**Hand-over after the visit: ripcord gyroscope robot**

The customer is a toy brand that designs its own boxes and has the contents made under contract. It wants a ripcord gyroscope robot as a building kit: a little robot rider on a single-track cycle, hands on the bar, that stays upright only because of its spinning gyroscope. Children of eight and up build it. Forecast: 50,000 kits a year.

What they asked for:

- Spun up by hand, it rides by itself on a level table for at least 15 seconds, and one run stays on a one-metre table.
- The gyroscope reaches 8,000 rpm within ten pulls. The cord and all that it drives take a 50 N pull.
- Built up, it fits a tray space 140 mm long, 90 mm wide and 105 mm high, and weighs no more than 170 g.
- A child must be able to stop the gyroscope at will, and not with a pointed tool. On the finished rider no finger reaches anything that spins fast. A held or blocked wheel must break nothing.
- The gyroscope and the powered body come off by hand and serve in the brand's other builds. The walking ones take their drive from both sides of the body.
- The only tool is the PH1 screwdriver that the brand packs in every kit, with a blade of 4 to 5 mm. No glue pot and no batteries.
- Toy safety to EN 71-1.

It sells as a mid-priced gift. Cost matters a good deal, but a robot that falls over at once comes back to the shop, and that costs more.

The maker is a toy moulder with small presses. Nobody there can balance rotors or assemble mechanisms by hand, so the parts go into the bag loose. Moulds should open simply, and a part that serves twice is better than two parts.

---

**What keeps it up**

Everything hangs on the gyroscope, so I start there. A spinning wheel resists toppling only if it may precess. If I fix its axis to the frame, the robot falls over as if nothing turned. With the axis across the robot, precession is a yaw, and wheels in line on a table resist that. With the axis upright, precession is a nod fore and aft, which I can give freely. So the flywheel lies flat in the head, and the head nods 13 degrees each way on a pivot 36 mm above the table. The rotor's weight stands above that pivot, as a gyroscopic single-track vehicle needs.

For the flywheel I compare steel with plastic. Two steel rings, 45 mm outside, 27 mm bore and 3 mm thick, weigh 24 g each. Their inertia is ½ × 0.048 × (0.0225² + 0.0135²) = 1.65 × 10⁻⁵ kg m². A plain ABS disc of 60 mm needs 12.4 mm of thickness for the same. With screw posts and ears round it, the head comes to just over 90 mm wide, and so thick a moulding sinks and runs out of true. Steel wins. Two 3 mm rings beat one of 6 mm, because cold-rolled DC01 sheet ends at 3 mm and the punching force halves.

The rings lie on foam pads in a red ABS cup, centred by six crush ribs in their bores, under a lid with three screws. The rotor is 48.2 mm across and the head 70 mm. Its hardened 2 mm stainless shaft runs in two oiled brass eyelets. At 8,000 rpm the shaft's surface moves at 0.84 m/s, so I leave ball bearings out.

**Winding it up**

At 8,000 rpm the rings hold ½ × 1.65 × 10⁻⁵ × 838² = 5.8 J. A cord pinion straight on the rotor would need the cord to move at 838 × 5.6 mm = 4.7 m/s, which no child does. I gear up by 38/18 × 48/10 = 10.1, and the cord then moves at 0.47 m/s. Its 31 teeth give 122 mm of drive, so five pulls need a mean of 9.5 N before friction.

Pulls must add up, so there is a freewheel: two loose acetal pawls that fly out into a ratchet during a pull, and that the ratchet's ramps push back when the cord stops. There are no springs to lose.

A 50 N pull puts 50 × 5.625 = 281 N mm on the cord pinion, 133 on the step-up gear and 28 on the rotor. The 18-tooth pinion has 24.7 N on 4.9 mm of tooth width: 24.7 / (4.9 × 0.6 × 0.31) = 27 MPa. The rotor's 10-tooth pinion has more, with 28 / 2.5 = 11 N on 2.4 mm: 11 / (2.4 × 0.5 × 0.27) = 34 MPa. Acetal yields at about 65. The pull also twists the head on its neck by about 50 × 21.5 = 1.1 N m. I therefore hand both twist locks, neck and cap, so that a pull drives them against solid stops. The sprung detents only hold the other way.

To stop the rotor, the cord's blunt plastic nose goes through a small window in the back of the bowl and rubs on the rim. That saves a separate rod.

**From 8,000 rpm to a crawl**

One metre of table asks for a low speed. The neck pinion drives a crown gear at 2:1, and four 10-to-40 steps follow: 512:1 in all. A 24-tooth gear then drives 15 teeth on the wheel hub. The wheel turns at 25 rpm, and on a 10.5 mm radius that is 27 mm/s. A worm would save gears, but its flanks slide at the rotor's speed and would eat the spin.

Four steps in a row span 50 mm between the end axes alone, as long as the body without its screw lugs. I stack their wheels on two axes 12.55 mm apart, and three of the wheels are the same green part from one mould.

The crown gear's shaft lies exactly on the nod axis, so nodding never changes the mesh. The same steel shaft is the head's pivot: its round ends run in eyelets in the case and stand 2.8 mm into acetal bearings in the yoke. As it always turns faster than the head nods, its friction does not reverse with the nod.

I would like to drive the rear wheel, but its axle is 50 mm from the output. One gear pair at this ratio needs a 62 mm gear on an axis 19 mm above the table. Instead a third, smaller wheel sits under the body, 17.5 mm behind the head's axis. The rear wheel can rise 0.6 mm on its axles, so it never lifts the driven one off the table.

For a blocked wheel, the output gear drives its shaft through three sprung arms in notches. The tyre's grip asks for about 14 N mm at the output (146 g, three quarters of it on this wheel, friction 0.8). I aim for slip at 30 to 60 N mm, still to be tested.

**What is made how**

At 50,000 a year, moulding carries nearly everything. Housings, chassis and arms are ABS with walls of about 1.5 mm. The gears inside head and body, the pawls, the pivots and the cord are acetal, because they slide or spring; the side gears and the drive wheel's hub turn slowly and stay ABS. Tyres are natural rubber, foam is self-adhesive and die cut, and the two hexagon shafts are drawn 304 wire. Most walls and ribs have 0.6 to 1 degree of draft, and several snap barbs have an opening under them so that plain steel forms them. Several pieces still need slides, among them the belt, yoke and front mudguard for their cross holes, the cap for the gaps over its hooks and the drive hub for its tyre's groove. Bowl and shell, the largest mouldings, need about 38 cm² × 5 kN/cm² = 190 kN a cavity. Whether the maker's presses and purse allow both has to be asked. Forearms and claws fit both sides; upper arms and beams need a left and a right. I buy the 2 mm pins, the eyelets, eight 2.2 × 8 tapping screws and an oil sachet. There is no wiring.

**Built on a kitchen table**

The child builds the rotor first and drops it into the bowl. Belt, deck, gears and shell follow, closed by three screws. Their wells flare toward the head's axis, so the 5 mm blade gets in at a slight lean: they are that wide from 1.7 mm above the screw's head, where its tip still tapers. Then come the end pinions, the upper one's guard, cap, goggles and ears. The neck pinion is pressed on with the yoke upside down and the socket standing on the table top as its anvil, before the yoke is twisted onto the head, so that press force does not reach the rotor's bearing.

The gearbox is loaded into its right half and closed with two screws. Wheels and mudguards stand in one beam while the other clicks on. The gearbox hooks onto the beams, the yoke drops over the crown shaft's ends, and the pivots and arms click in. The shoulders lie on the nod axis, so the arms do not hold the nod back. For other builds the head twists off by a quarter turn, and the gearbox comes off once its hooks are pressed in from under the beams. Side gears with crank holes turn on both sides of it.

**Check against the brief**

- **Size:** met, 126 of 140 mm long, 79 of 90 mm over the ears, 95 of 105 mm high.
- **Mass:** about 146 g by estimate, inside 170 g; to be weighed.
- **8,000 rpm in ten pulls:** the energy allows it; to be tested.
- **50 N pull:** the gear teeth hold by calculation; the whole path is to be tested. There is no clutch on this side, and I expect teeth to yield near 95 N.
- **15 seconds:** I estimate 17 to 27 seconds, until the rotor nears the 3,200 rpm or so that it needs to stand; to be tested. Then the robot falls over.
- **One metre:** met on that estimate; 27 seconds at full starting speed is 0.74 m, or 0.87 m of table with the robot's length. Wound past 8,000 rpm it goes further, so the run is to be tested too.
- **Stopping:** met, since the cord's nose reaches the rotor's rim: that lies 34.8 − 24.0 = 10.8 mm inside the bowl's face, and the nose is 12 mm long.
- **No fast parts in reach:** the openings in the head, 5.4 by 5 mm at most, are too small for a finger, but the body is open underneath, so this is to be tested with a test finger. With the head or cap off, a small spinning pinion would be exposed, which is the price of a power take-off. A child's finger must not pay it. Under the cap, a guard therefore clips onto the shell once the pinion is pushed home. The test finger's round tip, 8.6 mm across, sinks only 4.3 − √(4.3² − 4²) = 2.7 mm into its 8 mm bore, and the teeth begin 5 mm down. A take-off there needs a socket of 7.6 mm at most, slimmer than the neck's 8.4 mm. With the head off, the need is missed: the lower pinion spins bare, and the kit cannot be released until the bowl has a guard too, which the model lacks. The neck must be redrawn to make room for it, as the yoke's collar clears the socket by only (9.3 − 8.4) / 2 = 0.45 mm, and a guard of the same bore would have to reach down to 50.7 − 2.7 = 48.0 mm, below the top of the yoke's bridge at 48.2 mm. How thin the collar can be and still take a 50 N pull has to be worked out.
- **Blocked wheel:** slip torque to be tested. At 60 N mm the output gear's teeth carry 60 / 10 = 6 N, or 6 / (2 × 0.5 × 0.27) = 22 MPa.
- **Other builds:** the head twists off and both side gears are driven. The body's hooks under the beams have flat catches, so whether a child can free them by hand is to be tested.
- **No glue pot, no batteries:** met, as I order the foam self-adhesive; the cord supplies all the energy.
- **One screwdriver:** the neck pinion needs no anvil in the kit. The neck socket's rim lies 55.15 − 54.90 = 0.25 mm inside the yoke's collar, and the socket is loose until the pinion is on, so with the yoke upside down it drops onto the table top, which takes the push. Whether an eight-year-old can push the pinions home is to be tested; if not, their 0.05 mm press fit must be eased.
- **EN 71-1:** to be tested.
- **Cost:** not costed; the moulds for 46 different pieces and all bought parts must be priced before release.

One trade-off remains: the child builds the rotor, so it is never balanced and will hum. And one fault stays open. The robot must be set down with its head level; let go with the head on a stop, it falls at once, and so comes back to the shop. Nothing in the model holds the head level until the child lets go; a catch that does must be added first.

design.py (build123d, millimetres) builds the pieces and their assembly, and ends with product, the parts list, where each made piece names the folder of its shop programs. Part 1 of 3:

FILE: design.py
import math

from build123d import *


# ---- Mouldings and fits
WALL = 1.5
THIN = 1.2  # ribs, bosses and small shells
DRAFT = 1
FINE = 0.6  # draft of ribs, bosses and bores
SHUT_OFF = 3  # draft where the halves of a mould meet
PLAY = 0.2  # across a running or slip fit
SNUG = 0.08  # across a plug fit that a catch holds, and across a bearing that sets a fine mesh
TIGHT, ON_STEEL, SEATED = 0.08, 0.05, 0.02  # across a press fit: of a sprung ring or crush ribs, of acetal on a shaft, of a short seat
RIB_LAND = 0.2  # tip of a crush rib
GAP = 0.1  # between faces that pass each other
UNDER_CATCH = 0.15  # left under a hook, lug or barb
LEAD = 0.3  # lead-in chamfer
GROOVE_W, GROOVE_DEPTH = 0.4, 0.3  # engraved lines
BARB, BARB_H, BARB_W, SPLIT = 0.45, 1.3, 1.8, 1  # split snap pins; the barbs are no wider than the steel under them
WINDOW = 1  # opening under a barb, for the steel that forms it
GATE_ROOM = 0.6  # a gate that another piece passes is sunk so far
CATCH, CATCH_H, FINGER_W, FINGER_SLIT = 0.4, 1.2, 1.8, 0.8  # flat barbs on sprung fingers

# ---- Standard parts
SCREW_D, SCREW_L, SCREW_HEAD, SCREW_HEAD_H = 2.2, 8, 4.2, 1.8  # pan-head tapping screw, PH1
PILOT, CLEAR = 1.7, 2.4
SHAFT_D, SHAFT_CHAMFER, HEX_AF, HEX_JOURNAL = 2, 0.2, 2, 1.95
PIN_L = 16  # ISO 2338 pins: both round gearbox shafts
SACHET, SACHET_SEAM, SACHET_FILM = (26, 16, 2.4), 2.5, 0.3  # the kit's oil
EYELET_BORE, EYELET_D, EYELET_L, EYELET_RIM, EYELET_T = 2.06, 2.7, 3, 4.2, 0.3

# ---- Gears: module, teeth, profile shift, addendum
PRESSURE_ANGLE, BACKLASH, DEDENDUM, ROOT_ROUND = 20, 0.1, 1.35, 0.3  # the last three in modules
APART = 0.05  # added to the centres of the fine gears; their long teeth keep a contact ratio of 1.2 with all play taken up
PINION, PINION_L, POINT_ANGLE = (0.5, 10, 0.3, 1), 5, 32  # the last is half the angle of a pointed tooth end
GREEN, GREEN_W, GREEN_L, OUT_W = (0.5, 40, -0.3, 1.15), 1.5, 4.5, 2
STEP_WHEEL, STEP_PINION, RATCHET = (0.5, 48, -0.3, 1.15), (0.6, 18, 0.2, 1), (0.6, 38, -0.2, 1.1)
CORD_PINION = (1.25, 9, 0.5, 0.8)  # a pull of 50 N bends no tooth from here to the rotor by more than 27 MPa
RED, HUB_GEAR = (1, 24, -0.3, 0.9), (1, 15, 0.3, 0.9)
SIDE_GEAR = (0.85, 20, 0.1, 0.9)
CROWN_TEETH, CROWN_R, CROWN_TIP, CROWN_ROOT = 20, 6, 2.25, 3.5  # tip and root plane from the neck's axis
CROWN_TOOTH = [(4.8, 0.3, 1), (5.7, 0.15, 1.6)]  # radius, tip land and root width at both ends; they stay free over the yoke's side play


def pitch_r(gear):
    return gear[0] * gear[1] / 2


def lean(height, angle=DRAFT):
    return abs(height) * math.tan(math.radians(angle))


def polar(r, angle):
    return r * math.cos(math.radians(angle)), r * math.sin(math.radians(angle))


def apex(a, b, span):
    """The angle between sides a and b of a triangle."""
    return math.degrees(math.acos((a * a + b * b - span * span) / (2 * a * b)))


# ---- Main axes: x from the rotor's axis toward the rear, then the height
WHEEL_X, WHEEL_R, TYRE = 50, 13, 3.5
STRETCH = 0.15  # of a tyre's radius on its seat
OUT_Z, NOD_Z, HEAD_Z = 19, 36, 52
NOD = 13  # each way, as far as the handlebar allows
HEAD_TURN = 30  # to the robot's left
DRIVE_R = 10.5
DRIVE_X = math.sqrt((pitch_r(RED) + pitch_r(HUB_GEAR)) ** 2 - (OUT_Z - DRIVE_R) ** 2)
MESH = pitch_r(PINION) + pitch_r(GREEN) + APART
LAY_Z = (OUT_Z + NOD_Z) / 2
LAY_X = -math.sqrt(MESH**2 - (LAY_Z - OUT_Z) ** 2)
ELBOW, WRIST, GRIP = (-18.7, 28.4), (-33.4, 39.1), (-41.2, 45.2)

# ---- Head: heights from its underside, the face toward -X
HEAD_R, FLOOR_R, CHAMFER_Z = 35, 30.7, 4.7
SEAM_Z, BELT_Z, TOP_Z = 14, 20.4, 28.4
DOME_R, DOME_Z, CAP_LAND = 37.5, 5.4, 0.6
LIP_H, LIP_R, BELT_BORE = 1.2, 32.3, 32.9
APRON_Z, APRON_R, APRON_ARC, TONGUE_W = 8.4, 34.2, 56, 7
PANELS, PANEL_R, PANEL_START, PANEL_SLANT, CROWN_RING_R = 20, 24, 9.5, 7.7, 10
TRAIN = 316  # direction of the cord pinion; the cord passes square to it
STEP_R = pitch_r(PINION) + pitch_r(STEP_WHEEL) + APART
CLUTCH_R = 15.3
STEP_ANGLE = TRAIN - apex(STEP_R, CLUTCH_R, pitch_r(STEP_PINION) + pitch_r(RATCHET) + APART)
STEP_AT, CLUTCH_AT = polar(STEP_R, STEP_ANGLE), polar(CLUTCH_R, TRAIN)
POST_R, POST_D, POST_ANGLES = 26.8, 4.4, [TRAIN + 62, TRAIN + 165, TRAIN - 102]  # uneven: the head closes one way only
POSTS = [polar(POST_R, a) for a in POST_ANGLES]
WELL_D, WELL_BORE, WELL_FLARE = 6.8, 4.5, 3.5  # at the screw's seat; the last is the lean of a well toward the head's axis
DECK_Z, DECK_TOP, DECK_R, DECK_BORE = 14.1, 15.4, 29.3, 9.6
ROOF_Z = 27.2
STEP_PIN, STEP_Z, STEP_W, STEP_TOP = 2.6, 15.7, 2.4, 23.3
CLUTCH_PIN, CLUTCH_HUB, CLUTCH_Z, RATCHET_H = 3.2, 5.2, 18.4, 4.9
RATCHET_TEETH, RATCHET_TIP, RATCHET_ROOT, RATCHET_FACE, RATCHET_FLAT = 6, 7.3, 8.8, 57, 26
PAWL_R, PAWL_PIN, PAWL_EYE, PAWL_H, PAWL_SWING = 4.7, 1.6, 3.7, 2.4, 32
ABUTMENT_R, ABUTMENT_ARC = 5.8, (-58, -14)  # behind each pawl
PAWL_TIP, PAWL_HEEL = [(7, 52), (6.5, 56)], (32, 62)  # the tip as radius and angle; the arc that lies on the hub
CARRIER_R, CARRIER_Z, CORD_Z = 9, 22.2, 23.5
CORD_LINE = CLUTCH_R + pitch_r(CORD_PINION) + CORD_PINION[0] * CORD_PINION[2]
CORD_T, CORD_BACK, CORD_TEETH, CORD_SHANK, CORD_NOSE, CORD_KEY = 3.5, 3.3, 31, 7, 12, 0.9
CHANNEL = (CORD_LINE - CORD_PINION[0] - UNDER_CATCH, CORD_LINE + CORD_BACK + GAP)
CORD_MARK = [(18.8, 25.3), (15.8, 26), (16.8, 28)]  # an arrow beside the cord's way in, on the side of its teeth
SILL_Z, GUIDE_Z, MOUTH, GUIDE_GAP, RAIL = 23.4, 23.9, 13.5, 7.2, (11, 17)  # the last three along the cord
HANDLE_D, HANDLE_BORE, HANDLE_H = 25, 19, 4.4
HOOK_R, HOOK_W, HOOK_T = 20, 2, 1.6  # the cap's twist lock
HOOK_FOOT, HOOK_LEG, CAP_TWIST = (-6, 26), 10, 33  # its arcs in degrees, from the detent
RIDGE_H, RIDGE_TOP, RIDGE_ON, RIDGE_OFF = 0.6, 0.4, 30, 45  # its detent, with the slopes to lock and to open: 7 N at the cap's rim
STOP_W, STOP_TOP, STOP_SILL_R = 2.8, 5.4, 29.8  # the way in for the cord's nose, which brakes the rotor
COLLAR_R, COLLAR_BORE, SEAT_R = 6, 9.3, 11  # the neck's twist lock
LUG_R, LUG_ARC, LUG_T, TWIST = 8.2, 40, 1.5, 90
LUG_TOP = WALL + UNDER_CATCH + LUG_T
DETENT, DETENT_R, LATCH_W, LATCH_ROOT = 0.5, 1.4, 4.4, 19.5  # the neck's ridges, on sprung tongues
GATE_PAD, GATE_PAD_D = polar(15, 15), 3.4
HAT_R, HAT_Z, BEARING_D, BEARING_Z = 8.3, 4.2, 5.4, 7
END_GAP = 0.3  # of both end pinions

# ---- Rotor
ROTOR_R, ROTOR_Z, ROTOR_WALL, ROTOR_BORE_R, WEB_Z = 24.1, 2.4, 1.3, 8.9, 7.8
RING_D, RING_BORE, RING_T, RING_RIBS = 45, 27, 3, 6
PAD_D, PAD_T, PAD_SQUEEZE, PADS = 7, 1, 0.3, 4
ROTOR_SCREW_R, HUB_AF, HUB_FLANGE, HUB_D = 11.1, 6.4, 11, 8.4
RING_Z = ROTOR_Z + ROTOR_WALL + PAD_T - PAD_SQUEEZE
LID_Z = RING_Z + 2 * RING_T
HUB_Z, MID_PINION_Z, HUB_TOP = BEARING_Z + EYELET_T, 13.2, 15.2
LOW_PINION_Z, TOP_PINION_Z = BEARING_Z - EYELET_L - END_GAP - PINION_L, TOP_Z + EYELET_T + END_GAP
ROTOR_SHAFT_L = TOP_PINION_Z + PINION_L - LOW_PINION_Z  # the end pinions are pressed on flush
FENCE_D, FENCE_BORE, FENCE_FACE, FENCE_T, FENCE_SLIT = 10.4, 8, 5.25, 1, 6  # the upper pinion's guard, and its two sprung fingers
FENCE_H = TOP_PINION_Z + PINION_L + 5 - TOP_Z  # the test finger's tip, 8.6 across, sinks 2.7 into the bore

# ---- Goggles: X to the robot's left, Y up the head, Z out from its axis
GOGGLE_BACK, GOGGLE_FACE = 22, 37
BIG_EYE, BIG_R, BIG_BORE_R, BIG_LENS_R, BIG_FRONT, BIG_SINK, BIG_RISE = (-7.8, 20), 11, 8.6, 8.2, 41, 2.2, 2.8
SMALL_EYE, SMALL_PLATE_R, SMALL_R, SMALL_LENS_R, SMALL_FRONT, SMALL_RISE = (13.5, 15.6), 6.3, 4.5, 2.9, 40.3, 1.4
EYE_TEETH, EYE_TOOTH_R, EYE_TOOTH_W, EYE_TOOTH_H = 10, 5.4, 1.2, 1.7
BEAD, BEAD_R, STUD, STUD_R, STUD_FRONT = (6.1, 21.5), 2.2, (4.7, 11.3), 2.4, 39
GOGGLE_WEB = [(-3, 10.9), (13, 10.9), (13, 21.8), (7.5, 21.9), (4.1, 23.6), (0.5, 26.2), (-3, 20)]
PRONG_W, PRONG_H, PRONG_SLIT, PRONG_Y, PRONG_END = 3, 2.5, 1.2, SMALL_EYE[1], 27  # a barbed fork behind each lens

# ---- Ears
EAR_X, EAR_Y, EAR_R, EAR_RIM, EAR_RISE, EAR_RING_R = -7.7, 35.9, 7.4, 1.7, 1.7, 4.6
STEM, STEM_CORNER, STEM_L, EAR_SEAT_R = 6, 1.2, 5.6, 31
STEM_TIP = (STEM / 2 - STEM_CORNER) * math.sqrt(2) + STEM_CORNER
EAR_STOP, EAR_NECK, EAR_CATCH = 0.9, 1.5, 6.05  # depths of the stop ribs, and of both ends of the fingers' necks

# ---- Gearbox case: X as the robot's, Y the height, Z out from the middle
ARC = "arc"  # marks a point that an arc runs through
CASE_W, CASE_TOP, CASE_BOTTOM, CASE_BEVEL = 18, 44.3, 15, 0.9
CASE = [(-20.1, CASE_BOTTOM), (21, CASE_BOTTOM), (24.4, 19), (24.4, 23.7), (23.4, 26.6), (24.9, 29.3), (22.9, 35.3), (9.7, 43.5), (7.9, CASE_TOP),
        (-7.9, CASE_TOP), (-9.7, 43.5), (-23.6, 34.2), (-25, 28.7, ARC), (-23.4, 21.6)]
SOCKET_AT, SOCKET_D, SOCKET_BORE = (23.2, 18.7), 7.4, 4.8
LUG_X, LUG_Z, LUG_D, LUG_H, LUG_SEAT, NUT_D, NUT_H, NUT_CORE = 28.3, 27.6, 7.6, 5.2, 2.6, 5.2, 6, 3.2
BAY_W, BAY_TOP, NECK_SLOT = 9.2, 22.3, (11.2, 3.7)  # openings for the wheel and the neck
PLATE_POSTS, PLATE_POST_D, DOWEL_D, DOWEL_L, PLATE_W = [(-22.2, LAY_Z), (14, LAY_Z)], 3.8, 1.8, 3, 5.2
LEGS, LEG_BARB = [(-16.6, -11.1), (11.1, 13.7)], 0.6
THRUST_D, THRUST_Y, EYELET_Y = 7.2, 18.6, 15.5  # the collar between whose faces the yoke nods, and the seat of the eyelet in it
HOOD_W, HOOD_TOP, HOOD_BOTTOM, HOOD_BACK, HOOD_PEG, HOOD_PEG_D = 10, 21.4, 13, -17.7, (-20.4, 20.2), 2
HOOD_FRONT = [(-24, HOOD_TOP), (-24, HOOD_TOP - THIN), (-21, 14.2), (-19.6, HOOD_BOTTOM)]
HOOD_BEVEL = 1  # of its top rear edge, which the last green gear passes
BUFFER, BUFFER_R, BUFFER_Y = (14, 6), 1, 12  # foam on which the nod ends

# ---- Gear train: distances to the right of the middle
GREEN_Y = [12.6, 10.3, 8]
OUT_GEAR_Y, SLEEVE_Y = GREEN_Y[1] - GREEN_L - GAP, GREEN_Y[1] + LEAD
OUT_HUB_D, OUT_HUB_L, OUT_HUB_PROUD = 4.2, 1.3, 0.2
OUT_SHAFT_Y = OUT_GEAR_Y - OUT_HUB_L  # shaft and sleeve are pushed home on their pin, which leaves the two gears between them 0.4 of float
SLIP_R, SLIP_L, SLIP_NOTCHES, SLIP_DEPTH = 3.3, 2.4, 6, 0.35  # the slip clutch: the output shaft's notched end
SLIP_ARMS, SLIP_GAP, SLIP_T, SLIP_W, SLIP_RIM_R, SPOKE_W, SPOKE_ANGLE = 3, 0.45, 1.1, 3.2, 7.8, 1.8, 168  # and the output gear's arms
CROWN_HEX_Y, CROWN_END, CROWN_HUB, CROWN_KEYED, LAY_END, LAY_FLOOR = 14.8, 21.7, 4.6, 4, 17, 0.3
NECK_PINION_Z, NECK_SHAFT_L, NECK_JOURNAL, NECK_BOSS = 39.3, 10, 3.9, 6.4
SOCKET_Z, SOCKET_OD, SOCKET_HUB, SOCKET_H, SOCKET_FLOOR = 48.3, 8.4, 5.6, 6.6, 2
JOURNAL, OUT_AF, OUT_END, OUT_SHAFT_END = 5.3, 4.5, 22.8, 15.5
OUT_NECK_D, OUT_NECK = 3.8, (18.25, 19.3)  # the groove that a side gear clicks into
RED_AF, RED_Y, RED_W, SHOULDER_D, SLEEVE_NOSE, SLEEVE_COLLAR = 6, -5.2, 3.5, 7, 3.9, (12.9, 14.2)

# ---- Side gears
SIDE_Y, SIDE_W, SIDE_FLANGE, SIDE_RIM_R, SIDE_HUB = 19.2, 4.8, 1.2, 6.7, 7.8
SIDE_FLANGE_R = pitch_r(SIDE_GEAR) + SIDE_GEAR[0] + GAP
CRANK_R, CRANK_D, CRANK_BORE, CRANK_PROUD = 4.9, 5.4, 3.2, 0.6
SIDE_BACK, SIDE_FINGER_T, SIDE_FINGER_ROOT, SIDE_FINGER_ANGLE = 0.9, 0.95, 3.8, 30

# ---- Yoke: heights from the nod axis
YOKE_W, YOKE_L, YOKE_T, YOKE_KNEE, YOKE_TOP, YOKE_FLAT, YOKE_R = 23.5, 12.3, 1.4, 8.3, 12.2, 21.5, 6.9
YOKE_FLARE = math.degrees(math.acos(YOKE_R / math.hypot(YOKE_L, YOKE_KNEE)) - math.atan2(YOKE_KNEE, YOKE_L))  # of a cheek's edges
HAUNCH_Y, LOBE_Y = 18.8, 20
LOBE_X, LOBE_TOP, FORK_W, FORK_Z, SLIT_Z = 10.3, 14.2, 5.7, 10.7, 5
HUMP, HUMP_Z = (7.8, 16.2), 13.3
STOP_X, STOP_Y = 6, 5.6
PILLAR_X, PILLAR_Y, PILLAR_Z, GUSSET_Y, GUSSET_Z = 4.8, 20.15, -4.4, 18.4, 7  # inside each cheek, round the pivot
NOSE_W, NOSE_TOP, BRIDGE_RIB = 4.2, 3.8, (4.2, 5.6)

# ---- Pivots: distances out from the middle
PIVOT, PIVOT_Y, PIVOT_FLOOR, PIVOT_FINGER = (3.8, 4.4), 18.9, 22.1, (0.8, 2)
PIVOT_FLANGE_D, PIVOT_FLANGE_Y, PIVOT_SLIT = 8.2, 24.5, 1.2
PIVOT_SPAN = PIVOT[0] + 2 * FINGER_SLIT + 2 * PIVOT_FINGER[0]

# ---- Arms: distances out from the middle
SHOULDER_PIN, BUSH_Y, BUSH_FRONT, BUSH_R, BUSH_RIM_R, BUSH_RIM_Y, BUSH_RECESS = 4.2, 23.7, 31, 4.75, 6.2, 26.4, 6.4
RING_GAP, RING_TURN, NOTCH_ANGLE = 132, 8, 84
TOOTH_R, TOOTH_W, TOOTH_H = 3.8, 2.4, 1.4  # in the ring
UPPER_Y, UPPER_FRONT, UPPER_BACK, UPPER_CORNER, UPPER_BEVEL, UPPER_TAPER, EYE_R = 26.8, 30.2, 24.6, 1.8, 0.6, 10, 3.6
UPPER = [(-20.3, -11.8), (-6.4, -7.3), (-8.8, 2.6), (-15.3, 2), (-16.4, -2.3), (-18.6, -4.6)]  # from the shoulder
UPPER_NECK, KNOB_D, KNOB_R, KNOB_ANGLE = ((-5.2, -1.6), (-8.2, -2.5), 3), 4, 6.9, 98
UPPER_FACET = (2.2, 1)  # along its top edge: down the face, and in from it
POINTER_ANGLE, POINTER_W, POINTER_H, POINTER_Y = 160, 0.9, 0.35, (27.4, 28.8)  # a pointed rib on the ring; where its point begins and ends
ARM_PIN, ARM_PIN_BORE, ARM_RECESS, ARM_R, ELBOW_CATCH, WRIST_CATCH = 3.4, 1.4, 4.9, 4, 29.8, 24.4
FORE_Y, FORE_FRONT, FORE_R, WRIST_FRONT, SCOOP_R = 21.6, 26.7, 4.3, 25.4, 4.4
CLAW_Y, CLAW_FRONT, CLAW_R, CLAW_GAP, PALM_W = 15.1, 20.3, 3.35, 112, 5
CUFF, CUFF_H = (2.2, 4.2), 0.5

# ---- Handlebar
BAR_D, BAR_W, GRIP_D, SLEEVE_D, SLEEVE_W, SLEEVE_DROP = 5.8, 14.9, 4.6, 6.6, 5.8, 4.4
STALK_W, STALK_X, STALK_Z = 3.3, (-44.2, -39.7), 30.4
KEY_Z, KEY, KEY_PLAY, MAST_X, MAST_TOP = 33.6, (5.6, 4.2), 0.3, (-47.8, -44.3), 38.2

# ---- Chassis
BEAM_W, BEAM_IN, BEAM_TOP, BEAM_BOTTOM, BEAM_BEVEL = 16.5, 10.5, 16.5, 7.5, 0.6
SEAT_Z, BAY_ENDS = CASE_BOTTOM + lean(BEAM_IN) - 0.02, (-22, 26.3)
BEAM = [(-WHEEL_X, 10.5), (-47.8, 9.4), (-47, BEAM_BOTTOM), (29.2, BEAM_BOTTOM), (31.4, 9.6), (WHEEL_X, 9.6), (WHEEL_X, BEAM_TOP),
        (BAY_ENDS[1], BEAM_TOP), (24.8, SEAT_Z), (-20.2, SEAT_Z), (BAY_ENDS[0], BEAM_TOP), (-WHEEL_X, BEAM_TOP)]
RELIEF_L, RELIEF_DEPTH = 21.8, 1  # in the right beam's flanges, between the legs of the case
EYE_D, EYE_BORE, SPARE_X = 7.8, 5.3, 39.6
SPACER_D, AXLE_D, AXLE_BORE, AXLE_L = 7, 5, 2.2, 4
REAR_FLOAT = 0.6  # the rear wheel can rise so far on its axles, and never takes the weight off the driven one
CLIP_AT, CLIP_D, CLIP_W, CLIP_SLIT, CHEEK_T = (-25.4, 13), 4, 2.6, 1.6, 2
CLIP_CATCH = BEAM_IN - CHEEK_T - UNDER_CATCH
FOOT_X, FOOT_Z, FOOT, TENON, TENON_END = 32.6, 12.6, (7, 6), 3.6, 6.4
TENON_CATCH, TENON_SLIT = 5.2, 1.3  # the rear tenon is split and barbed
GUARD_W, GUARD_BEVEL, GUARD_CORNER = 4.3, 0.5, 1.2
FRONT_GUARD = [(-55.6, 28.1), (-54.8, 30.1), (-48.4, 30.1), (-38.7, 25.9, ARC), (-33.6, 15), (-35.7, 15), (-40.1, 24.2, ARC), (-48.4, 28.1)]
GUARD_RIB_W = 2.8
GUARD_RIB = [(-50.4, 28.6), (-47.4, 26.6), (-40.2, 22.7, ARC), (-36.3, 15), (-32.3, 15), (-35, 21.6, ARC), (-39.4, 25.6), (-46, 29)]
REAR_GUARD = [(55, 28.7), (55, 30.7), (53.3, 31.8), (39.6, 27.7, ARC), (33.4, 15), (35.6, 15), (41.3, 25.4, ARC), (51.5, 28.7)]
RIM_W, RIM_BORE_R, TAB_R, TAB_W, TAB_T, SPOKES, SPOKE_T = 3, 8.3, 11.5, 6.2, 1.2, 3, 1.3
NAVE_D, NAVE_W = 9.2, 5
DRIVE_FLANGE_R, DRIVE_DRUM_R, DRIVE_NAVE_D, DRIVE_NAVE_W, DRIVE_POCKET_R = 8.7, 6.4, 7.6, 8.8, 5.2
HUB_GEAR_Y, HUB_GEAR_W = 5.6, 3


# ---- Features that many pieces share
def outline(*points):
    """A closed outline in the open sketch, anticlockwise whichever way it is listed."""
    if sum(a[0] * b[1] - a[1] * b[0] for a, b in zip(points, points[1:] + points[:1])) < 0:
        points = points[::-1]
    with BuildLine() as line:
        for last, point, following in zip(points[-1:] + points[:-1], points, points[1:] + points[:1]):
            if len(point) == 3:
                ThreePointArc(last, point[:2], following)
            elif len(last) == 2:
                Line(last, point)
    make_face(line.edges())


def pad(z0, z1, draft=DRAFT, mode=Mode.ADD, on=Plane.XY, sketch=None):
    """Extrudes the last sketch from z0 to z1, narrowing toward z1."""
    prisms = extrude(sketch, abs(z1 - z0), mode=Mode.PRIVATE).solids()
    if draft:
        prisms = [prism.draft(prism.faces().filter_by(Plane.XY, reverse=True), Plane.XY, draft) for prism in prisms]
    add([on.location * Pos(0, 0, z0) * (prism if z1 > z0 else prism.mirror(Plane.XY)) for prism in prisms], mode=mode)


def pocket(z0, z1, draft=DRAFT, on=Plane.XY):
    pad(z0, z1, draft, Mode.SUBTRACT, on)


def turned(*points, arc=(0, 360), mode=Mode.ADD, on=Plane.XY):
    """Revolves an outline of (radius, z) about Z."""
    with BuildSketch(Plane.XZ) as section:
        outline(*points)
    solid = revolve(section.sketch, Axis.Z, arc[1] - arc[0], mode=Mode.PRIVATE)
    add(on.location * Rot(0, 0, arc[0]) * solid, mode=mode)


def sector(r0, r1, z0, z1, arc, mode=Mode.ADD):
    turned((r0, z0), (r1, z0), (r1, z1), (r0, z1), arc=arc, mode=mode)


def peg(d, z0, z1, draft=FINE, lead=0, on=Plane.XY):
    """A round boss of diameter d at its root z0."""
    r, way = d / 2 - lean(z1 - z0, draft), math.copysign(1, z1 - z0)
    turned((0, z0), (d / 2, z0), *([(r, z1 - way * lead), (r - lead, z1)] if lead else [(r, z1)]), (0, z1), on=on)


def bore(d, z0, z1, draft=FINE, lead=0, on=Plane.XY):
    """A hole with its mouth at z0, of diameter d at its end z1."""
    r, way = d / 2 + lean(z1 - z0, draft), math.copysign(1, z1 - z0)
    turned((0, z0), *([(r + lead, z0), (r, z0 + way * lead)] if lead else [(r, z0)]), (d / 2, z1), (0, z1), mode=Mode.SUBTRACT, on=on)


def slab(x, y, z, mode=Mode.ADD):
    with Locations((min(x), min(y), min(z))):
        Box(abs(x[1] - x[0]), abs(y[1] - y[0]), abs(z[1] - z[0]), align=Align.MIN, mode=mode)


def strip(x, y, mode=Mode.ADD):
    Polygon((min(x), min(y)), (max(x), min(y)), (max(x), max(y)), (min(x), max(y)), mode=mode)


def both(half):
    return -half, half


def hexagon(across_flats):
    RegularPolygon(across_flats / 2, 6, major_radius=False)


def hex_bore(across_flats, z0, z1):
    """A hexagon hole with a lead-in at its mouth z0."""
    way = math.copysign(1, z1 - z0)
    with BuildSketch() as hole:
        hexagon(across_flats)
    pad(z0, z1, 0, Mode.SUBTRACT, sketch=hole.sketch)
    turned((0, z0), (across_flats * 0.62, z0), (across_flats * 0.45, z0 + way * across_flats * 0.17), (0, z0 + way * across_flats * 0.17), mode=Mode.SUBTRACT)


def tip_r(gear):
    return pitch_r(gear) + gear[0] * (gear[3] + gear[2])


def root_r(gear):
    return pitch_r(gear) - gear[0] * (DEDENDUM - gear[2])


def teeth(gear, backlash=BACKLASH, grow=0):
    """An involute gear with rounded roots in the open sketch, with a tooth on +X."""
    module, count, shift, _ = gear
    angle = math.radians(PRESSURE_ANGLE)
    base, tip, root = pitch_r(gear) * math.cos(angle), tip_r(gear) + grow, root_r(gear) + grow
    foot = root + ROOT_ROUND * module

    def half(r):
        roll = math.acos(min(base / r, 1))
        return math.degrees((math.pi / 2 + 2 * shift * math.tan(angle) - backlash) / count + math.tan(angle) - angle - math.tan(roll) + roll)

    below = [(foot, ()), (base, ())] if foot < base - 0.1 else [(foot, ())]
    flank = [*below, (0.6 * below[-1][0] + 0.4 * tip, (ARC,)), (tip, ())]
    tooth = [(r, -half(r), mark) for r, mark in flank] + [(r, half(r), mark) for r, mark in flank[::-1]] + [(root, 180 / count, (ARC,))]
    outline(*[(*polar(r, a + k * 360 / count), *mark) for k in range(count) for r, a, mark in tooth])


def spline(mouth, floor):
    """A socket that takes a pinion's teeth."""
    with BuildSketch() as socket:
        teeth(PINION, -0.15, UNDER_CATCH)
    pad(mouth, floor, 0, Mode.SUBTRACT, sketch=socket.sketch)
    turned((0, mouth), (tip_r(PINION) + 0.5, mouth), (root_r(PINION) - 0.1, mouth - 0.5), (0, mouth - 0.5), mode=Mode.SUBTRACT)


def tooth_points(ridge, foot, turn=0):
    """A gable for each tooth of a pinion or of its socket, from a ridge to its foot, so that the two find each other at any angle."""
    half = lean(foot - ridge, POINT_ANGLE)
    with BuildPart() as gables:
        with BuildSketch(Plane.YZ.offset(root_r(PINION) - LEAD)):
            outline((0, ridge), (half, foot), (-half, foot))
        gable = extrude(amount=2, mode=Mode.PRIVATE)
        with PolarLocations(0, PINION[1], turn):
            add(gable)
    return gables.part


def crush_rib(tip):
    """A rib in the open sketch that points along +X, and is shaved to size by the piece that it grips."""
    Polygon((tip - 0.5, -0.5), (tip, -RIB_LAND / 2), (tip, RIB_LAND / 2), (tip - 0.5, 0.5))


def barb(face, out, catch, way=-1):
    """A barb in the open sketch, on a face at that X that looks toward out; its tip lies toward way along Y."""
    outline((face - out * 0.4, catch), (face + out * CATCH, catch), (face + out * CATCH, catch + way * 0.2), (face - out * 0.3, catch + way * CATCH_H),
            (face - out * 0.4, catch + way * CATCH_H))


def split_pin(d, z0, catch, width=BARB_W, draft=0, slit=SPLIT, on=Plane.XY):
    """A snap pin from z0, split along Y, with barbs on both sides of X that catch at the height given."""
    r, way = d / 2, math.copysign(1, catch - z0)
    tip, spread = catch + way * BARB_H, math.degrees(math.asin(width / 2 / (r + BARB))) - 2
    with BuildPart() as pin:
        peg(d + lean(catch - z0, draft), z0, tip, draft, LEAD)
        with PolarLocations(0, 2):
            turned((r - 0.4, catch), (r + BARB, catch), (r + BARB, catch + way * 0.2), (r - 0.4, tip), arc=both(spread))
        with BuildSketch():
            Rectangle(slit + lean(tip - z0, draft), 2 * d)
        pocket(tip, z0 + way * 0.3, draft)
    add(on.location * pin.part)


def barb_windows(d, z0, catch, width=BARB_W):
    """The way of the two blades of steel that reach from z0 to the underside of a split pin's barbs."""
    inward, outward = lean(catch - z0, FINE), lean(catch - z0, SHUT_OFF)
    with BuildPart() as windows:
        turned((d / 2 - 1.7 * inward, z0), (d / 2 + WINDOW, z0), (d / 2 + WINDOW - outward, catch), (d / 2 - 0.7 * inward, catch))
        with BuildSketch():
            Rectangle(3 * d, width + 2 * outward)
        pad(z0, catch, SHUT_OFF, Mode.INTERSECT)
    return windows.part


def on_dome(z, r=DOME_R):
    return math.sqrt(r * r - (z - DOME_Z) ** 2), z


def dome_height(r, sphere=DOME_R):
    return DOME_Z + math.sqrt(sphere * sphere - r * r)


def head_skin(grow):
    """The outside of the head from the bowl's chamfer up."""
    with BuildPart() as skin:
        r = DOME_R + grow
        turned((0, 0), (HEAD_R + grow, 0), (HEAD_R + grow, SEAM_Z), on_dome(BELT_Z, r), (*on_dome(TOP_Z, r), ARC), (0, DOME_Z + r))
    return skin.part


def diamond(side, corner):
    RectangleRounded(side, side, corner, rotation=45)


FACE = Plane(origin=(0, 0, 0), x_dir=(0, -1, 0), z_dir=(-1, 0, 0))
EARS = [Plane(origin=(EAR_X, side * EAR_Y, SEAM_Z), x_dir=(1, 0, 0), z_dir=(0, side, 0)) for side in (-1, 1)]
CAP_R = on_dome(TOP_Z + CAP_LAND)[0]
ALONG_CORD = Rot(0, 0, TRAIN)
# A pull of the cord turns the head anticlockwise, seen from above: that drives the yoke's lugs and the cap's hooks against their solid stops
LUG_WAY = (-HEAD_TURN - LUG_ARC / 2 - 0.5, -HEAD_TURN + TWIST + LUG_ARC / 2 + 3)
LUG_ENTRY = (LUG_WAY[1] - LUG_ARC - 6, LUG_WAY[1])
LATCH_ANGLE = sum(LUG_ENTRY) / 2
HOOK_STOP = polar(HOOK_R, HOOK_FOOT[1])[1]


# ---- Head
def rim_notches():
    """Room in the bowl's rim for the belt's apron, and for the ears' stems and barbs."""
    with BuildPart() as notches:
        with BuildSketch():
            Polygon((0, 0), polar(HEAD_R + 8, 180 - APRON_ARC / 2), polar(HEAD_R + 8, 180 + APRON_ARC / 2))
            Circle(LIP_R, mode=Mode.SUBTRACT)
        pad(SEAM_Z, APRON_Z - GAP, SHUT_OFF)
        for ear in EARS:
            with BuildSketch():
                diamond(STEM + PLAY, STEM_CORNER)
                Rectangle(FINGER_W + 2 * PLAY, 2 * (STEM_TIP + CATCH))
            pad(0, -STEM_L, 0, on=ear)
    return notches.part


def detent_ridge(r0, r1, grow=0):
    """A round ridge along X that hangs under z = 0."""
    with BuildPart() as ridge:
        with BuildSketch(Plane.YZ.offset(r0)):
            with Locations((0, DETENT_R - DETENT)):
                Circle(DETENT_R + grow)
            strip(both(2 * DETENT_R), (0, 3 * DETENT_R), Mode.SUBTRACT)
        extrude(amount=r1 - r0)
    return ridge.part


def stop_window():
    """The cord's nose goes in level through the back of the bowl, with the head in place, and brakes the rotor's rim"""
    with BuildPart() as window:
        with BuildSketch():
            strip((STOP_SILL_R, HEAD_R + 1), both(STOP_W / 2 + lean(STOP_TOP, SHUT_OFF)))
        pad(0, STOP_TOP, SHUT_OFF)
    return window.part


def make_bowl():
    neck_r, rise = COLLAR_R + PLAY / 2, SEAM_Z - CHAMFER_Z
    with BuildPart() as bowl:
        turned((neck_r + LEAD, 0), (FLOOR_R, 0), (HEAD_R - lean(rise), CHAMFER_Z), (HEAD_R, SEAM_Z), (HEAD_R - WALL, SEAM_Z),
               (HEAD_R - WALL - lean(rise), CHAMFER_Z + 0.6), (FLOOR_R - 0.6, WALL), (HAT_R, WALL), (HAT_R - 0.2, HAT_Z + THIN),
               (0, HAT_Z + THIN), (0, HAT_Z), (neck_r - 0.6, HAT_Z), (neck_r, LUG_TOP + GAP), (neck_r, LEAD))
        # The lower bearing stands on two legs; the yoke's lugs come up through the floor and turn between them
        peg(BEARING_D, HAT_Z, BEARING_Z)
        bore(EYELET_D - SEATED, BEARING_Z, HAT_Z, 0, LEAD)
        with PolarLocations(0, 2):
            sector(neck_r - 0.7, LUG_R + 0.3, WALL, BEARING_Z, LUG_WAY, Mode.SUBTRACT)
            sector(neck_r - 0.7, LUG_R + 0.3, 0, WALL, LUG_ENTRY, Mode.SUBTRACT)
        # Two tongues in the floor spring into notches of the yoke's seat; the gate's pad stands level with their ridges
        with PolarLocations(0, 2, LATCH_ANGLE):
            for side in (-1, 1):
                slab((LUG_R - 1, LATCH_ROOT), (side * LATCH_W / 2, side * (LATCH_W / 2 + SPLIT)), (0, WALL), Mode.SUBTRACT)
            add(detent_ridge(SEAT_R - WALL - LEAD, SEAT_R + LEAD))
        with Locations(GATE_PAD):
            peg(GATE_PAD_D, 0, -DETENT)
        # Screw posts, cored from below and tied to the wall
        for angle in POST_ANGLES:
            with BuildSketch():
                strip((POST_R, HEAD_R - 1), both(THIN / 2))
            with Locations(Rot(0, 0, angle)):
                pad(CHAMFER_Z, SEAM_Z - LIP_H - 0.6, FINE)
            with BuildSketch():
                outline((POST_R, WALL - 0.5), (FLOOR_R - 0.3, WALL - 0.5), (HEAD_R - 1, CHAMFER_Z), (POST_R, CHAMFER_Z))
            with Locations(Rot(0, 0, angle)):
                pad(*both(THIN / 2), 0, on=Plane.XZ)
        with Locations(*POSTS):
            peg(POST_D + 2 * lean(DECK_Z - WALL, FINE), WALL, DECK_Z, lead=0.2)
            bore(PILOT, DECK_Z, DECK_TOP + WALL - SCREW_L - 1, lead=0.2)
            bore(CLEAR - 0.2, 0, DECK_TOP - SCREW_L - 0.7)
        add(stop_window(), mode=Mode.SUBTRACT)
        add(rim_notches(), mode=Mode.SUBTRACT)
    return bowl.part


def ear_core(ear):
    """The room that an ear's stem is plugged into."""
    with BuildPart() as core:
        with BuildSketch():
            diamond(STEM + SNUG, STEM_CORNER + SNUG / 2)
        pad(0, -STEM_L - 3, FINE, on=ear)
    return core.part


def prong_slot(x):
    """The way through the belt for a fork of the goggles"""
    with BuildPart() as slot:
        with BuildSketch():
            with Locations((x, PRONG_Y)):
                Rectangle(PRONG_W + SNUG, PRONG_H + SNUG)
        pad(HEAD_R + 3, PRONG_END, 0, on=FACE)
    return slot.part


def make_belt():
    lip_r = HEAD_R - WALL - GAP
    with BuildPart() as belt:
        # Sockets for the ears
        for ear in EARS:
            with BuildSketch():
                diamond(STEM + 2 * THIN, STEM_CORNER + THIN)
            pad(0, -2 * STEM_L, 0, on=ear)
        turned((EAR_SEAT_R, SEAM_Z), (EAR_SEAT_R + 0.3, APRON_Z), (lip_r - 0.3, APRON_Z), (lip_r - GAP, SEAM_Z), (lip_r, BELT_Z - LIP_H - GAP),
               (EAR_SEAT_R + 0.3, BELT_Z - LIP_H - GAP), mode=Mode.INTERSECT)
        turned((LIP_R, SEAM_Z - LIP_H), (lip_r - LEAD, SEAM_Z - LIP_H), (lip_r, SEAM_Z - LIP_H + LEAD), (lip_r, SEAM_Z), (HEAD_R, SEAM_Z),
               on_dome(BELT_Z), (BELT_BORE, BELT_Z), (BELT_BORE, BELT_Z - LIP_H), (LIP_R, SEAM_Z))
        # The apron fills the bowl's notch under the goggles
        turned((LIP_R + 0.5, APRON_Z), (APRON_R - 0.1, APRON_Z), (APRON_R, SEAM_Z), (LIP_R + 0.1, SEAM_Z), arc=(180.7 - APRON_ARC / 2, 179.3 + APRON_ARC / 2))
        with BuildSketch():
            strip((-HEAD_R - 1, -LIP_R + 2), both((TONGUE_W + 2 * PLAY) / 2))
        pocket(APRON_Z, SEAM_Z - LIP_H)
        for ear in EARS:
            add(ear_core(ear), mode=Mode.SUBTRACT)
        for x, _ in (BIG_EYE, SMALL_EYE):
            add(prong_slot(x), mode=Mode.SUBTRACT)
    return belt.part


def make_deck():
    """Carries the pins of the step-up gear and the freewheel, and the rails under the cord"""
    with BuildPart() as deck:
        with BuildSketch():
            Circle(DECK_R)
            with Locations(*POSTS):
                Circle(WELL_D / 2)
        pad(DECK_Z, DECK_TOP, 0)
        bore(DECK_BORE, DECK_TOP, DECK_Z, 0)
        with Locations(*POSTS):
            peg(WELL_D, DECK_Z, DECK_Z - WALL, 0)
            bore(POST_D + GAP, DECK_Z - WALL, DECK_Z, lead=0.2)
            bore(CLEAR, DECK_TOP, DECK_Z, 0)
        with Locations(STEP_AT):
            peg(STEP_PIN + 2 * THIN, DECK_TOP, STEP_Z - GAP)
            peg(STEP_PIN, DECK_TOP, ROOF_Z - 1, lead=LEAD)
        with Locations(CLUTCH_AT):
            peg(CLUTCH_HUB, DECK_TOP, CLUTCH_Z)
            peg(CLUTCH_PIN, CLUTCH_Z, TOP_Z - GAP, lead=LEAD)
            bore(CLUTCH_HUB - 2 * WALL, DECK_Z, CLUTCH_Z - THIN)
        with BuildSketch():
            for way in (-1, 1):
                strip((CORD_LINE + LEAD, CORD_LINE + LEAD + WALL), (way * RAIL[0], way * RAIL[1]))
        with Locations(ALONG_CORD):
            pad(DECK_TOP, CORD_Z - GAP, FINE)
    return deck.part


def cord_mouths():
    """The two slots where the cord passes the shell."""
    with BuildPart() as mouths:
        with BuildSketch():
            for way in (-1, 1):
                strip((CHANNEL[0] - LEAD, CHANNEL[1] + LEAD), (way * MOUTH, way * HEAD_R))
        with Locations(ALONG_CORD):
            pad(TOP_Z + GAP, SILL_Z, SHUT_OFF)
    return mouths.part


def hook_slots():
    """The way in for both hooks of the cap; the end of each is the twist lock's stop."""
    with BuildPart() as slot:
        sector(HOOK_R - HOOK_W / 2 - GAP, HOOK_R + HOOK_W / 2 + GAP, ROOF_Z, TOP_Z, (0, HOOK_FOOT[1] + HOOK_LEG + CAP_TWIST + 1))
        split(bisect_by=Plane.XZ.offset(GAP - HOOK_STOP), keep=Keep.BOTTOM)
    with BuildPart() as slots:
        with PolarLocations(0, 2):
            add(slot.part)
    return slots.part


def cord_mark():
    with BuildPart() as mark:
        with BuildSketch():
            outline(*CORD_MARK)
        with Locations(ALONG_CORD):
            pad(BELT_Z, TOP_Z, 0)
        with Locations((0, 0, DOME_Z)):
            Sphere(DOME_R - GROOVE_DEPTH, mode=Mode.SUBTRACT)
    return mark.part


def screw_wells(d, z0, z1):
    """The wells flare inward only: each takes a PH1 driver with a blade of 4 to 5, and its mouth stays under the cap"""
    with BuildPart() as well:
        for z in (z0, z1):
            rise = z - DECK_TOP - WALL
            flare, draft = (math.copysign(lean(rise, angle), rise) for angle in (WELL_FLARE, FINE))
            with BuildSketch(Plane.XY.offset(z)):
                with Locations((POST_R - flare, 0)):
                    Circle(d / 2 + flare + draft)
        loft(ruled=True)
    with BuildPart() as wells:
        with Locations(*[Rot(0, 0, angle) for angle in POST_ANGLES]):
            add(well.part)
    return wells.part


def make_shell():
    inner, lip_r = DOME_R - WALL, BELT_BORE - GAP
    with BuildPart() as shell:
        # Guides on both sides of the cord, open where the pinion meets it
        with BuildSketch():
            strip((CHANNEL[1], CHANNEL[1] + THIN + 0.2), both(HEAD_R))
            for way in (-1, 1):
                strip((CHANNEL[0] - THIN - 0.2, CHANNEL[0]), (way * GUIDE_GAP, way * HEAD_R))
        with Locations(ALONG_CORD):
            pad(ROOF_Z + GAP, GUIDE_Z, FINE)
        # A key runs in the cord's rebate, so the cord goes in only at the mouth from which a pull drives
        with BuildSketch():
            strip((CHANNEL[1] - CORD_KEY + GAP, CHANNEL[1] + LEAD), both(MOUTH))
        with Locations(ALONG_CORD):
            pad(ROOF_Z + GAP, CORD_Z + CORD_T - CORD_KEY + GAP, 0)
        # Webs from the screw wells to the wall
        for angle in POST_ANGLES:
            with BuildSketch():
                strip((POST_R, HEAD_R), both(THIN))
            with Locations(Rot(0, 0, angle)):
                pad(ROOF_Z + GAP, BELT_Z + GAP, FINE)
        add(head_skin(-WALL / 2), mode=Mode.INTERSECT)
        turned((0, TOP_Z), on_dome(TOP_Z), (*on_dome(CORD_Z), ARC), on_dome(BELT_Z), (lip_r, BELT_Z), (lip_r, BELT_Z - LIP_H + LEAD + GAP),
               (lip_r - LEAD, BELT_Z - LIP_H + GAP), (lip_r - THIN, BELT_Z - LIP_H + GAP), on_dome(SILL_Z - 0.4, inner), (*on_dome(GUIDE_Z + 1, inner), ARC),
               on_dome(ROOF_Z, inner), (0, ROOF_Z))
        add(cord_mouths(), mode=Mode.SUBTRACT)
        add(cord_mark(), mode=Mode.SUBTRACT)
        # Wells for the screws, the upper bearing and the tips of the deck's pins
        add(screw_wells(WELL_D, DECK_TOP, ROOF_Z))
        add(screw_wells(WELL_BORE, DECK_TOP + WALL, TOP_Z), mode=Mode.SUBTRACT)
        with Locations(*POSTS):
            bore(CLEAR, DECK_TOP, DECK_TOP + WALL, 0)
        peg(BEARING_D, ROOF_Z, TOP_Z - EYELET_L)
        bore(EYELET_D - SEATED, TOP_Z, TOP_Z - EYELET_L, 0, LEAD)
        with Locations(STEP_AT):
            peg(STEP_PIN + 2 * THIN, ROOF_Z, STEP_TOP + PLAY)
            bore(STEP_PIN - GAP, STEP_TOP + PLAY, ROOF_Z, lead=LEAD)
        with Locations(CLUTCH_AT):
            bore(CLUTCH_PIN - 0.05, ROOF_Z, TOP_Z, 0, LEAD)
        # Slots for the cap's hooks, and a hole for each detent
        add(hook_slots(), mode=Mode.SUBTRACT)
        with PolarLocations(HOOK_R, 2):
            slab(both(HOOK_W / 2 + LEAD), (-RIDGE_TOP / 2 - lean(RIDGE_H, 90 - RIDGE_ON), RIDGE_TOP / 2 + lean(RIDGE_H - GAP, 90 - RIDGE_OFF)), (ROOF_Z, TOP_Z),
                 Mode.SUBTRACT)
        # Slots for the fingers of the upper pinion's guard
        with PolarLocations(0, 2):
            slab((FENCE_FACE - FENCE_T - CATCH - GAP, FENCE_FACE + PLAY / 2), both(FINGER_W / 2), (ROOF_Z, TOP_Z), Mode.SUBTRACT)
    return shell.part


def make_pinion_guard():
    """Keeps a finger off the upper pinion when the cap is off. It stands on the shell's roof, where its Z is 0"""
    catch = ROOF_Z - TOP_Z - UNDER_CATCH
    tip = catch - CATCH_H
    with BuildPart() as guard:
        peg(FENCE_D, 0, FENCE_H)
        bore(FENCE_BORE, 0, FENCE_H)
        # Two fingers, slit free from below, click in under the roof
        with BuildSketch(Plane.XZ):
            for side in (-1, 1):
                back = side * (FENCE_FACE - FENCE_T)
                strip((back, side * FENCE_FACE), (catch, LEAD))
                strip((back, side * (FENCE_FACE - 0.3)), (tip, catch))
                barb(side * FENCE_FACE, side, catch)
        extrude(amount=FINGER_W / 2, both=True)
        with BuildSketch():
            free = lean(FENCE_SLIT - tip, FINE) + 0.02
            for side in (-1, 1):
                strip(both(FENCE_D), (side * (FINGER_W / 2 - free), side * (FINGER_W / 2 + FINGER_SLIT + free)))
        pocket(tip, FENCE_SLIT, FINE)
    return guard.part


def hook_throats():
    """The room over both feet of the cap's hooks, in which the shell's roof lies."""
    foot, top = ROOF_Z - UNDER_CATCH, RIDGE_TOP / 2
    with BuildPart() as throats:
        with BuildSketch(Plane.YZ.offset(HOOK_R - 4)):
            strip((polar(HOOK_R, HOOK_FOOT[0])[1] - 1, HOOK_STOP), (foot, TOP_Z))
            Polygon((-top - lean(RIDGE_H, 90 - RIDGE_ON), foot), (top + lean(RIDGE_H, 90 - RIDGE_OFF), foot), (top, foot + RIDGE_H), (-top, foot + RIDGE_H),
                    mode=Mode.SUBTRACT)
        throat = extrude(amount=2 * HEAD_R, mode=Mode.PRIVATE)
        with PolarLocations(0, 2):
            add(throat)
    return throats.part

def make_cap():
    inner, floor = DOME_R - WALL, DOME_R - GROOVE_DEPTH
    rim_r = on_dome(TOP_Z)[0]
    with BuildPart() as lines:
        with BuildSketch():
            for r in (PANEL_R, CROWN_RING_R):
                Circle(r + GROOVE_W / 2)
                Circle(r - GROOVE_W / 2, mode=Mode.SUBTRACT)
            a, b = Vector(polar(PANEL_R, 0)), Vector(polar(rim_r, PANEL_SLANT))
            side = (b - a).normalized().rotate(Axis.Z, 90) * GROOVE_W / 2
            with PolarLocations(0, PANELS, PANEL_START):
                Polygon(a - side, b - side, b + side, a + side)
        pad(TOP_Z, DOME_Z + DOME_R, 0)
        with Locations((0, 0, DOME_Z)):
            Sphere(floor, mode=Mode.SUBTRACT)
    with BuildPart() as cap:
        turned((0, DOME_Z + DOME_R), (*on_dome(TOP_Z + 10), ARC), on_dome(TOP_Z + CAP_LAND), (CAP_R, TOP_Z), on_dome(TOP_Z, inner),
               (*on_dome(TOP_Z + 10, inner), ARC), (0, DOME_Z + inner))
        add(lines.part, mode=Mode.SUBTRACT)
        # Two hooks twist clockwise under the shell's roof, and the ridge on each long foot springs into a hole
        r0, r1, foot = HOOK_R - HOOK_W / 2, HOOK_R + HOOK_W / 2, ROOF_Z - UNDER_CATCH - HOOK_T
        with PolarLocations(0, 2):
            turned((r0 + LEAD, foot), (r1 - LEAD, foot), (r1, foot + LEAD), (r1, TOP_Z), (r1 + 0.1, dome_height(r1, inner) + 0.3),
                   (r0 - 0.1, dome_height(r0, inner) + 0.3), (r0, TOP_Z), (r0, foot + LEAD), arc=(HOOK_FOOT[0], HOOK_FOOT[1] + HOOK_LEG))
        add(hook_throats(), mode=Mode.SUBTRACT)
    return cap.part


def lens(r, z, rise):
    """A spherical cap from its rim to the axis, as points of an outline."""
    sphere = (r * r + rise * rise) / (2 * rise)
    return (r, z), (r / 2, z + rise - sphere + math.sqrt(sphere**2 - r * r / 4), ARC), (0, z + rise)


def goggle_plan(inset=0):
    for centre, r in ((BIG_EYE, BIG_R), (SMALL_EYE, SMALL_PLATE_R)):
        with Locations(centre):
            Circle(r)
    outline(*GOGGLE_WEB)
    if inset:
        offset(amount=-inset, kind=Kind.INTERSECTION)


def make_goggles():
    rim_r, lens_z = BIG_R - lean(GOGGLE_FACE - GOGGLE_BACK) - 0.02, BIG_FRONT - BIG_SINK
    with BuildPart() as goggles:
        with BuildSketch():
            goggle_plan()
        pad(GOGGLE_BACK, GOGGLE_FACE)
        with Locations(BEAD):
            peg(2 * BEAD_R, GOGGLE_BACK + 8, GOGGLE_FACE + 0.8)
            with Locations((0, 0, GOGGLE_FACE + 0.7)):
                Sphere(BEAD_R - 0.1)
        with Locations(STUD):
            turned((0, HEAD_R - 1), (STUD_R + 0.1, HEAD_R - 1), (STUD_R, STUD_FRONT), (STUD_R - 0.5, STUD_FRONT), (STUD_R - 1.4, STUD_FRONT - 1),
                   (0, STUD_FRONT - 1))
        # The large lens lies deep in a bevelled rim, the small one in a toothed rim
        with Locations(BIG_EYE):
            turned((0, GOGGLE_FACE), (rim_r, GOGGLE_FACE), (rim_r - 0.1, BIG_FRONT - 0.6), (rim_r - 0.7, BIG_FRONT), (BIG_BORE_R, BIG_FRONT),
                   (BIG_BORE_R - 0.1, lens_z),
                   *lens(BIG_LENS_R, lens_z, BIG_RISE))
        with Locations(SMALL_EYE):
            turned((0, GOGGLE_FACE), (SMALL_R + 0.2, GOGGLE_FACE), (SMALL_R, SMALL_FRONT - 0.4), (SMALL_R - 0.4, SMALL_FRONT), (SMALL_R - 0.9, SMALL_FRONT),
                   *lens(SMALL_LENS_R, SMALL_FRONT - 1, SMALL_RISE))
            with PolarLocations(0, EYE_TEETH):
                slab((SMALL_R - 0.3, EYE_TOOTH_R), both(EYE_TOOTH_W / 2), (GOGGLE_FACE, GOGGLE_FACE + EYE_TOOTH_H))
        # Hollow from behind, and shaped to lie on the head
        with BuildSketch():
            goggle_plan(THIN + 0.1)
        pocket(GOGGLE_BACK, GOGGLE_FACE - THIN)
        with Locations(BIG_EYE):
            turned((0, HEAD_R), (BIG_LENS_R - 0.4, HEAD_R), *lens(BIG_LENS_R - 0.5, lens_z - THIN, BIG_RISE + THIN - WALL), mode=Mode.SUBTRACT)
        with Locations(SMALL_EYE):
            bore(2 * SMALL_LENS_R, HEAD_R, SMALL_FRONT - 2.2)
        # Two forks click in behind the belt; outside it each prong is as wide as its barb
        for (x, _), root in ((BIG_EYE, lens_z + 1.1), (SMALL_EYE, SMALL_FRONT - 2)):
            with BuildSketch():
                for side in (-1, 1):
                    strip((x + side * PRONG_SLIT / 2, x + side * (PRONG_W / 2 + CATCH)), (PRONG_Y - PRONG_H / 2, PRONG_Y + PRONG_H / 2))
                offset(amount=lean(root - PRONG_END, FINE), kind=Kind.INTERSECTION)
            pad(root, PRONG_END, FINE)
        add(head_skin(0.05), rotation=(-90, 0, 0), mode=Mode.SUBTRACT)
        with BuildSketch(Plane.XZ.offset(-PRONG_Y)):
            for x, _ in (BIG_EYE, SMALL_EYE):
                for side in (-1, 1):
                    face = x + side * PRONG_W / 2
                    catch = math.sqrt((LIP_R - GAP) ** 2 - max(abs(face), abs(face + side * CATCH)) ** 2)
                    strip((x + side * PRONG_SLIT / 2, face - side * 0.3), (catch - CATCH_H, catch))
                    strip((x + side * PRONG_SLIT / 2, face), (catch, math.sqrt((HEAD_R + LEAD) ** 2 - (abs(face) - 1) ** 2)))
                    barb(face, side, catch)
        extrude(amount=PRONG_H / 2, both=True)
        # A tongue fills the gap in the belt's apron; it stands slightly proud of the head
        slab(both(TONGUE_W / 2), (APRON_Z + 0.2, GOGGLE_WEB[0][1] + WALL), (LIP_R, HEAD_R + LEAD))
        slab(both(TONGUE_W / 2), (GOGGLE_WEB[0][1] + LEAD, GOGGLE_WEB[0][1] + WALL), (HEAD_R, GOGGLE_FACE - GAP))
        slab(both(THIN), (APRON_Z + THIN, GOGGLE_WEB[0][1] - GAP), (LIP_R + THIN, HEAD_R + LEAD), Mode.SUBTRACT)
    return goggles.part


def make_ear():
    sphere = (EAR_R**2 + EAR_RISE**2) / (2 * EAR_RISE)
    height = lambda r, down=0: EAR_RIM + EAR_RISE - sphere + math.sqrt(sphere**2 - r * r) - down
    hollow_r = EAR_R - THIN
    with BuildPart() as ear:
        turned((hollow_r, 0), (EAR_R, 0), (EAR_R, EAR_RIM), (EAR_RING_R, height(EAR_RING_R), ARC), (0, height(0)), (0, height(0, WALL)),
               (EAR_RING_R, height(EAR_RING_R, WALL), ARC), (hollow_r, height(hollow_r, WALL)))
        sector(EAR_RING_R - GROOVE_W / 2, EAR_RING_R + GROOVE_W / 2, height(EAR_RING_R, GROOVE_DEPTH), height(0), (0, 360), Mode.SUBTRACT)
        with PolarLocations(0, 4):
            slab((STEM / 2, hollow_r + 0.3), both(0.5), (0, EAR_RIM))
        with BuildSketch():
            diamond(STEM + 2 * lean(EAR_RIM + 0.6, FINE), STEM_CORNER + lean(EAR_RIM + 0.6, FINE))
        pad(EAR_RIM + 0.6, -STEM_L, FINE)
        chamfer(ear.faces().sort_by(Axis.Z)[0].edges(), LEAD)
        with BuildSketch():
            Rectangle(STEM - 2 * THIN, STEM - 2 * THIN, rotation=45)
        pocket(-STEM_L, EAR_RIM)
        # Two ribs stop it on the head; the upper and lower corner of the stem are slit free, and click in behind the belt's socket
        with PolarLocations(0, 2):
            slab((STEM / 2, STEM_TIP + THIN), both(0.5), (-EAR_STOP, 0))
        with BuildSketch(Plane.YZ):
            for side in (-1, 1):
                strip((side * (STEM_TIP - THIN), side * (STEM_TIP + CATCH)), (-EAR_NECK, EAR_RIM + 0.6))
                strip((side * (STEM_TIP - THIN), side * (STEM_TIP - 0.45)), (-EAR_CATCH - CATCH_H, LEAD - STEM_L))
                barb(side * (STEM_TIP - GAP), side, -EAR_CATCH)
        extrude(amount=FINGER_W / 2, both=True)
        with BuildSketch():
            free = lean(EAR_CATCH + CATCH_H, FINE) + 0.02
            for side in (-1, 1):
                strip((side * (FINGER_W / 2 - free), side * (FINGER_W / 2 + FINGER_SLIT + free)), both(STEM))
        pocket(-EAR_CATCH - CATCH_H, 0, FINE)
    return ear.part


# ---- Rotor
def make_rotor_cup():
    floor, seat_r, web_top = ROTOR_Z + ROTOR_WALL, RING_D / 2 + PLAY, WEB_Z + ROTOR_WALL
    with BuildPart() as cup:
        turned((0, WEB_Z), (ROTOR_BORE_R - lean(WEB_Z - ROTOR_Z), WEB_Z), (ROTOR_BORE_R, ROTOR_Z), (ROTOR_R - lean(LID_Z - ROTOR_Z), ROTOR_Z), (ROTOR_R, LID_Z),
               (seat_r + lean(LID_Z - floor, FINE), LID_Z), (seat_r, floor), (ROTOR_BORE_R + ROTOR_WALL, floor),
               (ROTOR_BORE_R + ROTOR_WALL - lean(web_top - floor), web_top), (0, web_top))
        # Six crush ribs centre the rings, without play, by their punched bores
        with BuildPart():
            tip = (RING_BORE + TIGHT) / 2
            with BuildSketch():
                with PolarLocations(0, RING_RIBS):
                    strip((ROTOR_BORE_R + ROTOR_WALL / 2, tip - 0.3), both(THIN / 2))
                    crush_rib(tip + 0.2)
            pad(floor, LID_Z - GAP, FINE)
            turned((0, floor), (tip, floor), (tip, LID_Z - 0.7), (tip - LEAD, LID_Z), (0, LID_Z), mode=Mode.INTERSECT)
        with PolarLocations(ROTOR_SCREW_R, 3):
            peg(POST_D - 0.1, floor, LID_Z)
            bore(PILOT, LID_Z, ROTOR_Z, lead=0.2)
        hex_bore(HUB_AF - SEATED, web_top, WEB_Z)
    return cup.part


def make_rotor_lid():
    with BuildPart() as lid:
        peg(2 * ROTOR_R, 0, ROTOR_WALL, 0, LEAD)
        with PolarLocations(ROTOR_SCREW_R, 3):
            bore(CLEAR, ROTOR_WALL, 0, 0)
        bore(HUB_D - 2 * SEATED, 0, ROTOR_WALL, 0, LEAD)
    return lid.part


def make_rotor_hub():
    """Takes the middle pinion's teeth above and drives the cup by a hexagon below, so no press fit carries the pull."""
    flange = (WEB_Z + ROTOR_WALL, LID_Z)
    with BuildPart() as hub:
        peg(HUB_FLANGE, *flange, 0)
        with BuildSketch():
            hexagon(HUB_AF)
        pad(WEB_Z, flange[0], 0)
        peg(EYELET_RIM, WEB_Z, HUB_Z)
        peg(HUB_D, LID_Z, HUB_TOP)
        spline(HUB_TOP, MID_PINION_Z)
        bore(SHAFT_D - ON_STEEL, MID_PINION_Z, HUB_Z, 0, LEAD)
    return hub.part


def make_flywheel_ring():
    with BuildPart() as ring:
        with BuildSketch():
            Circle(RING_D / 2)
            Circle(RING_BORE / 2, mode=Mode.SUBTRACT)
        extrude(amount=RING_T)
    return ring.part


def make_foam_pad():
    with BuildPart() as foam:
        with BuildSketch():
            Circle(PAD_D / 2)
        extrude(amount=PAD_T)
    return foam.part


def round_shaft(length):
    with BuildPart() as shaft:
        with BuildSketch():
            Circle(SHAFT_D / 2)
        extrude(amount=length)
        chamfer(shaft.edges().filter_by(GeomType.CIRCLE), SHAFT_CHAMFER)
    return shaft.part


def make_rotor_shaft():
    return round_shaft(ROTOR_SHAFT_L)


def make_pin():
    return round_shaft(PIN_L)


def make_oil_sachet():
    """Its oil is swabbed on the eyelets, pivots, journals and gear pins as the kit is built"""
    length, width, height = SACHET
    with BuildPart() as sachet:
        Box(length, width, SACHET_FILM)
        for side in (-1, 1):
            with BuildSketch():
                RectangleRounded(length - 2 * SACHET_SEAM, width - 2 * SACHET_SEAM, SACHET_SEAM + 1)
            pad(0, side * height / 2, 60)
    return sachet.part
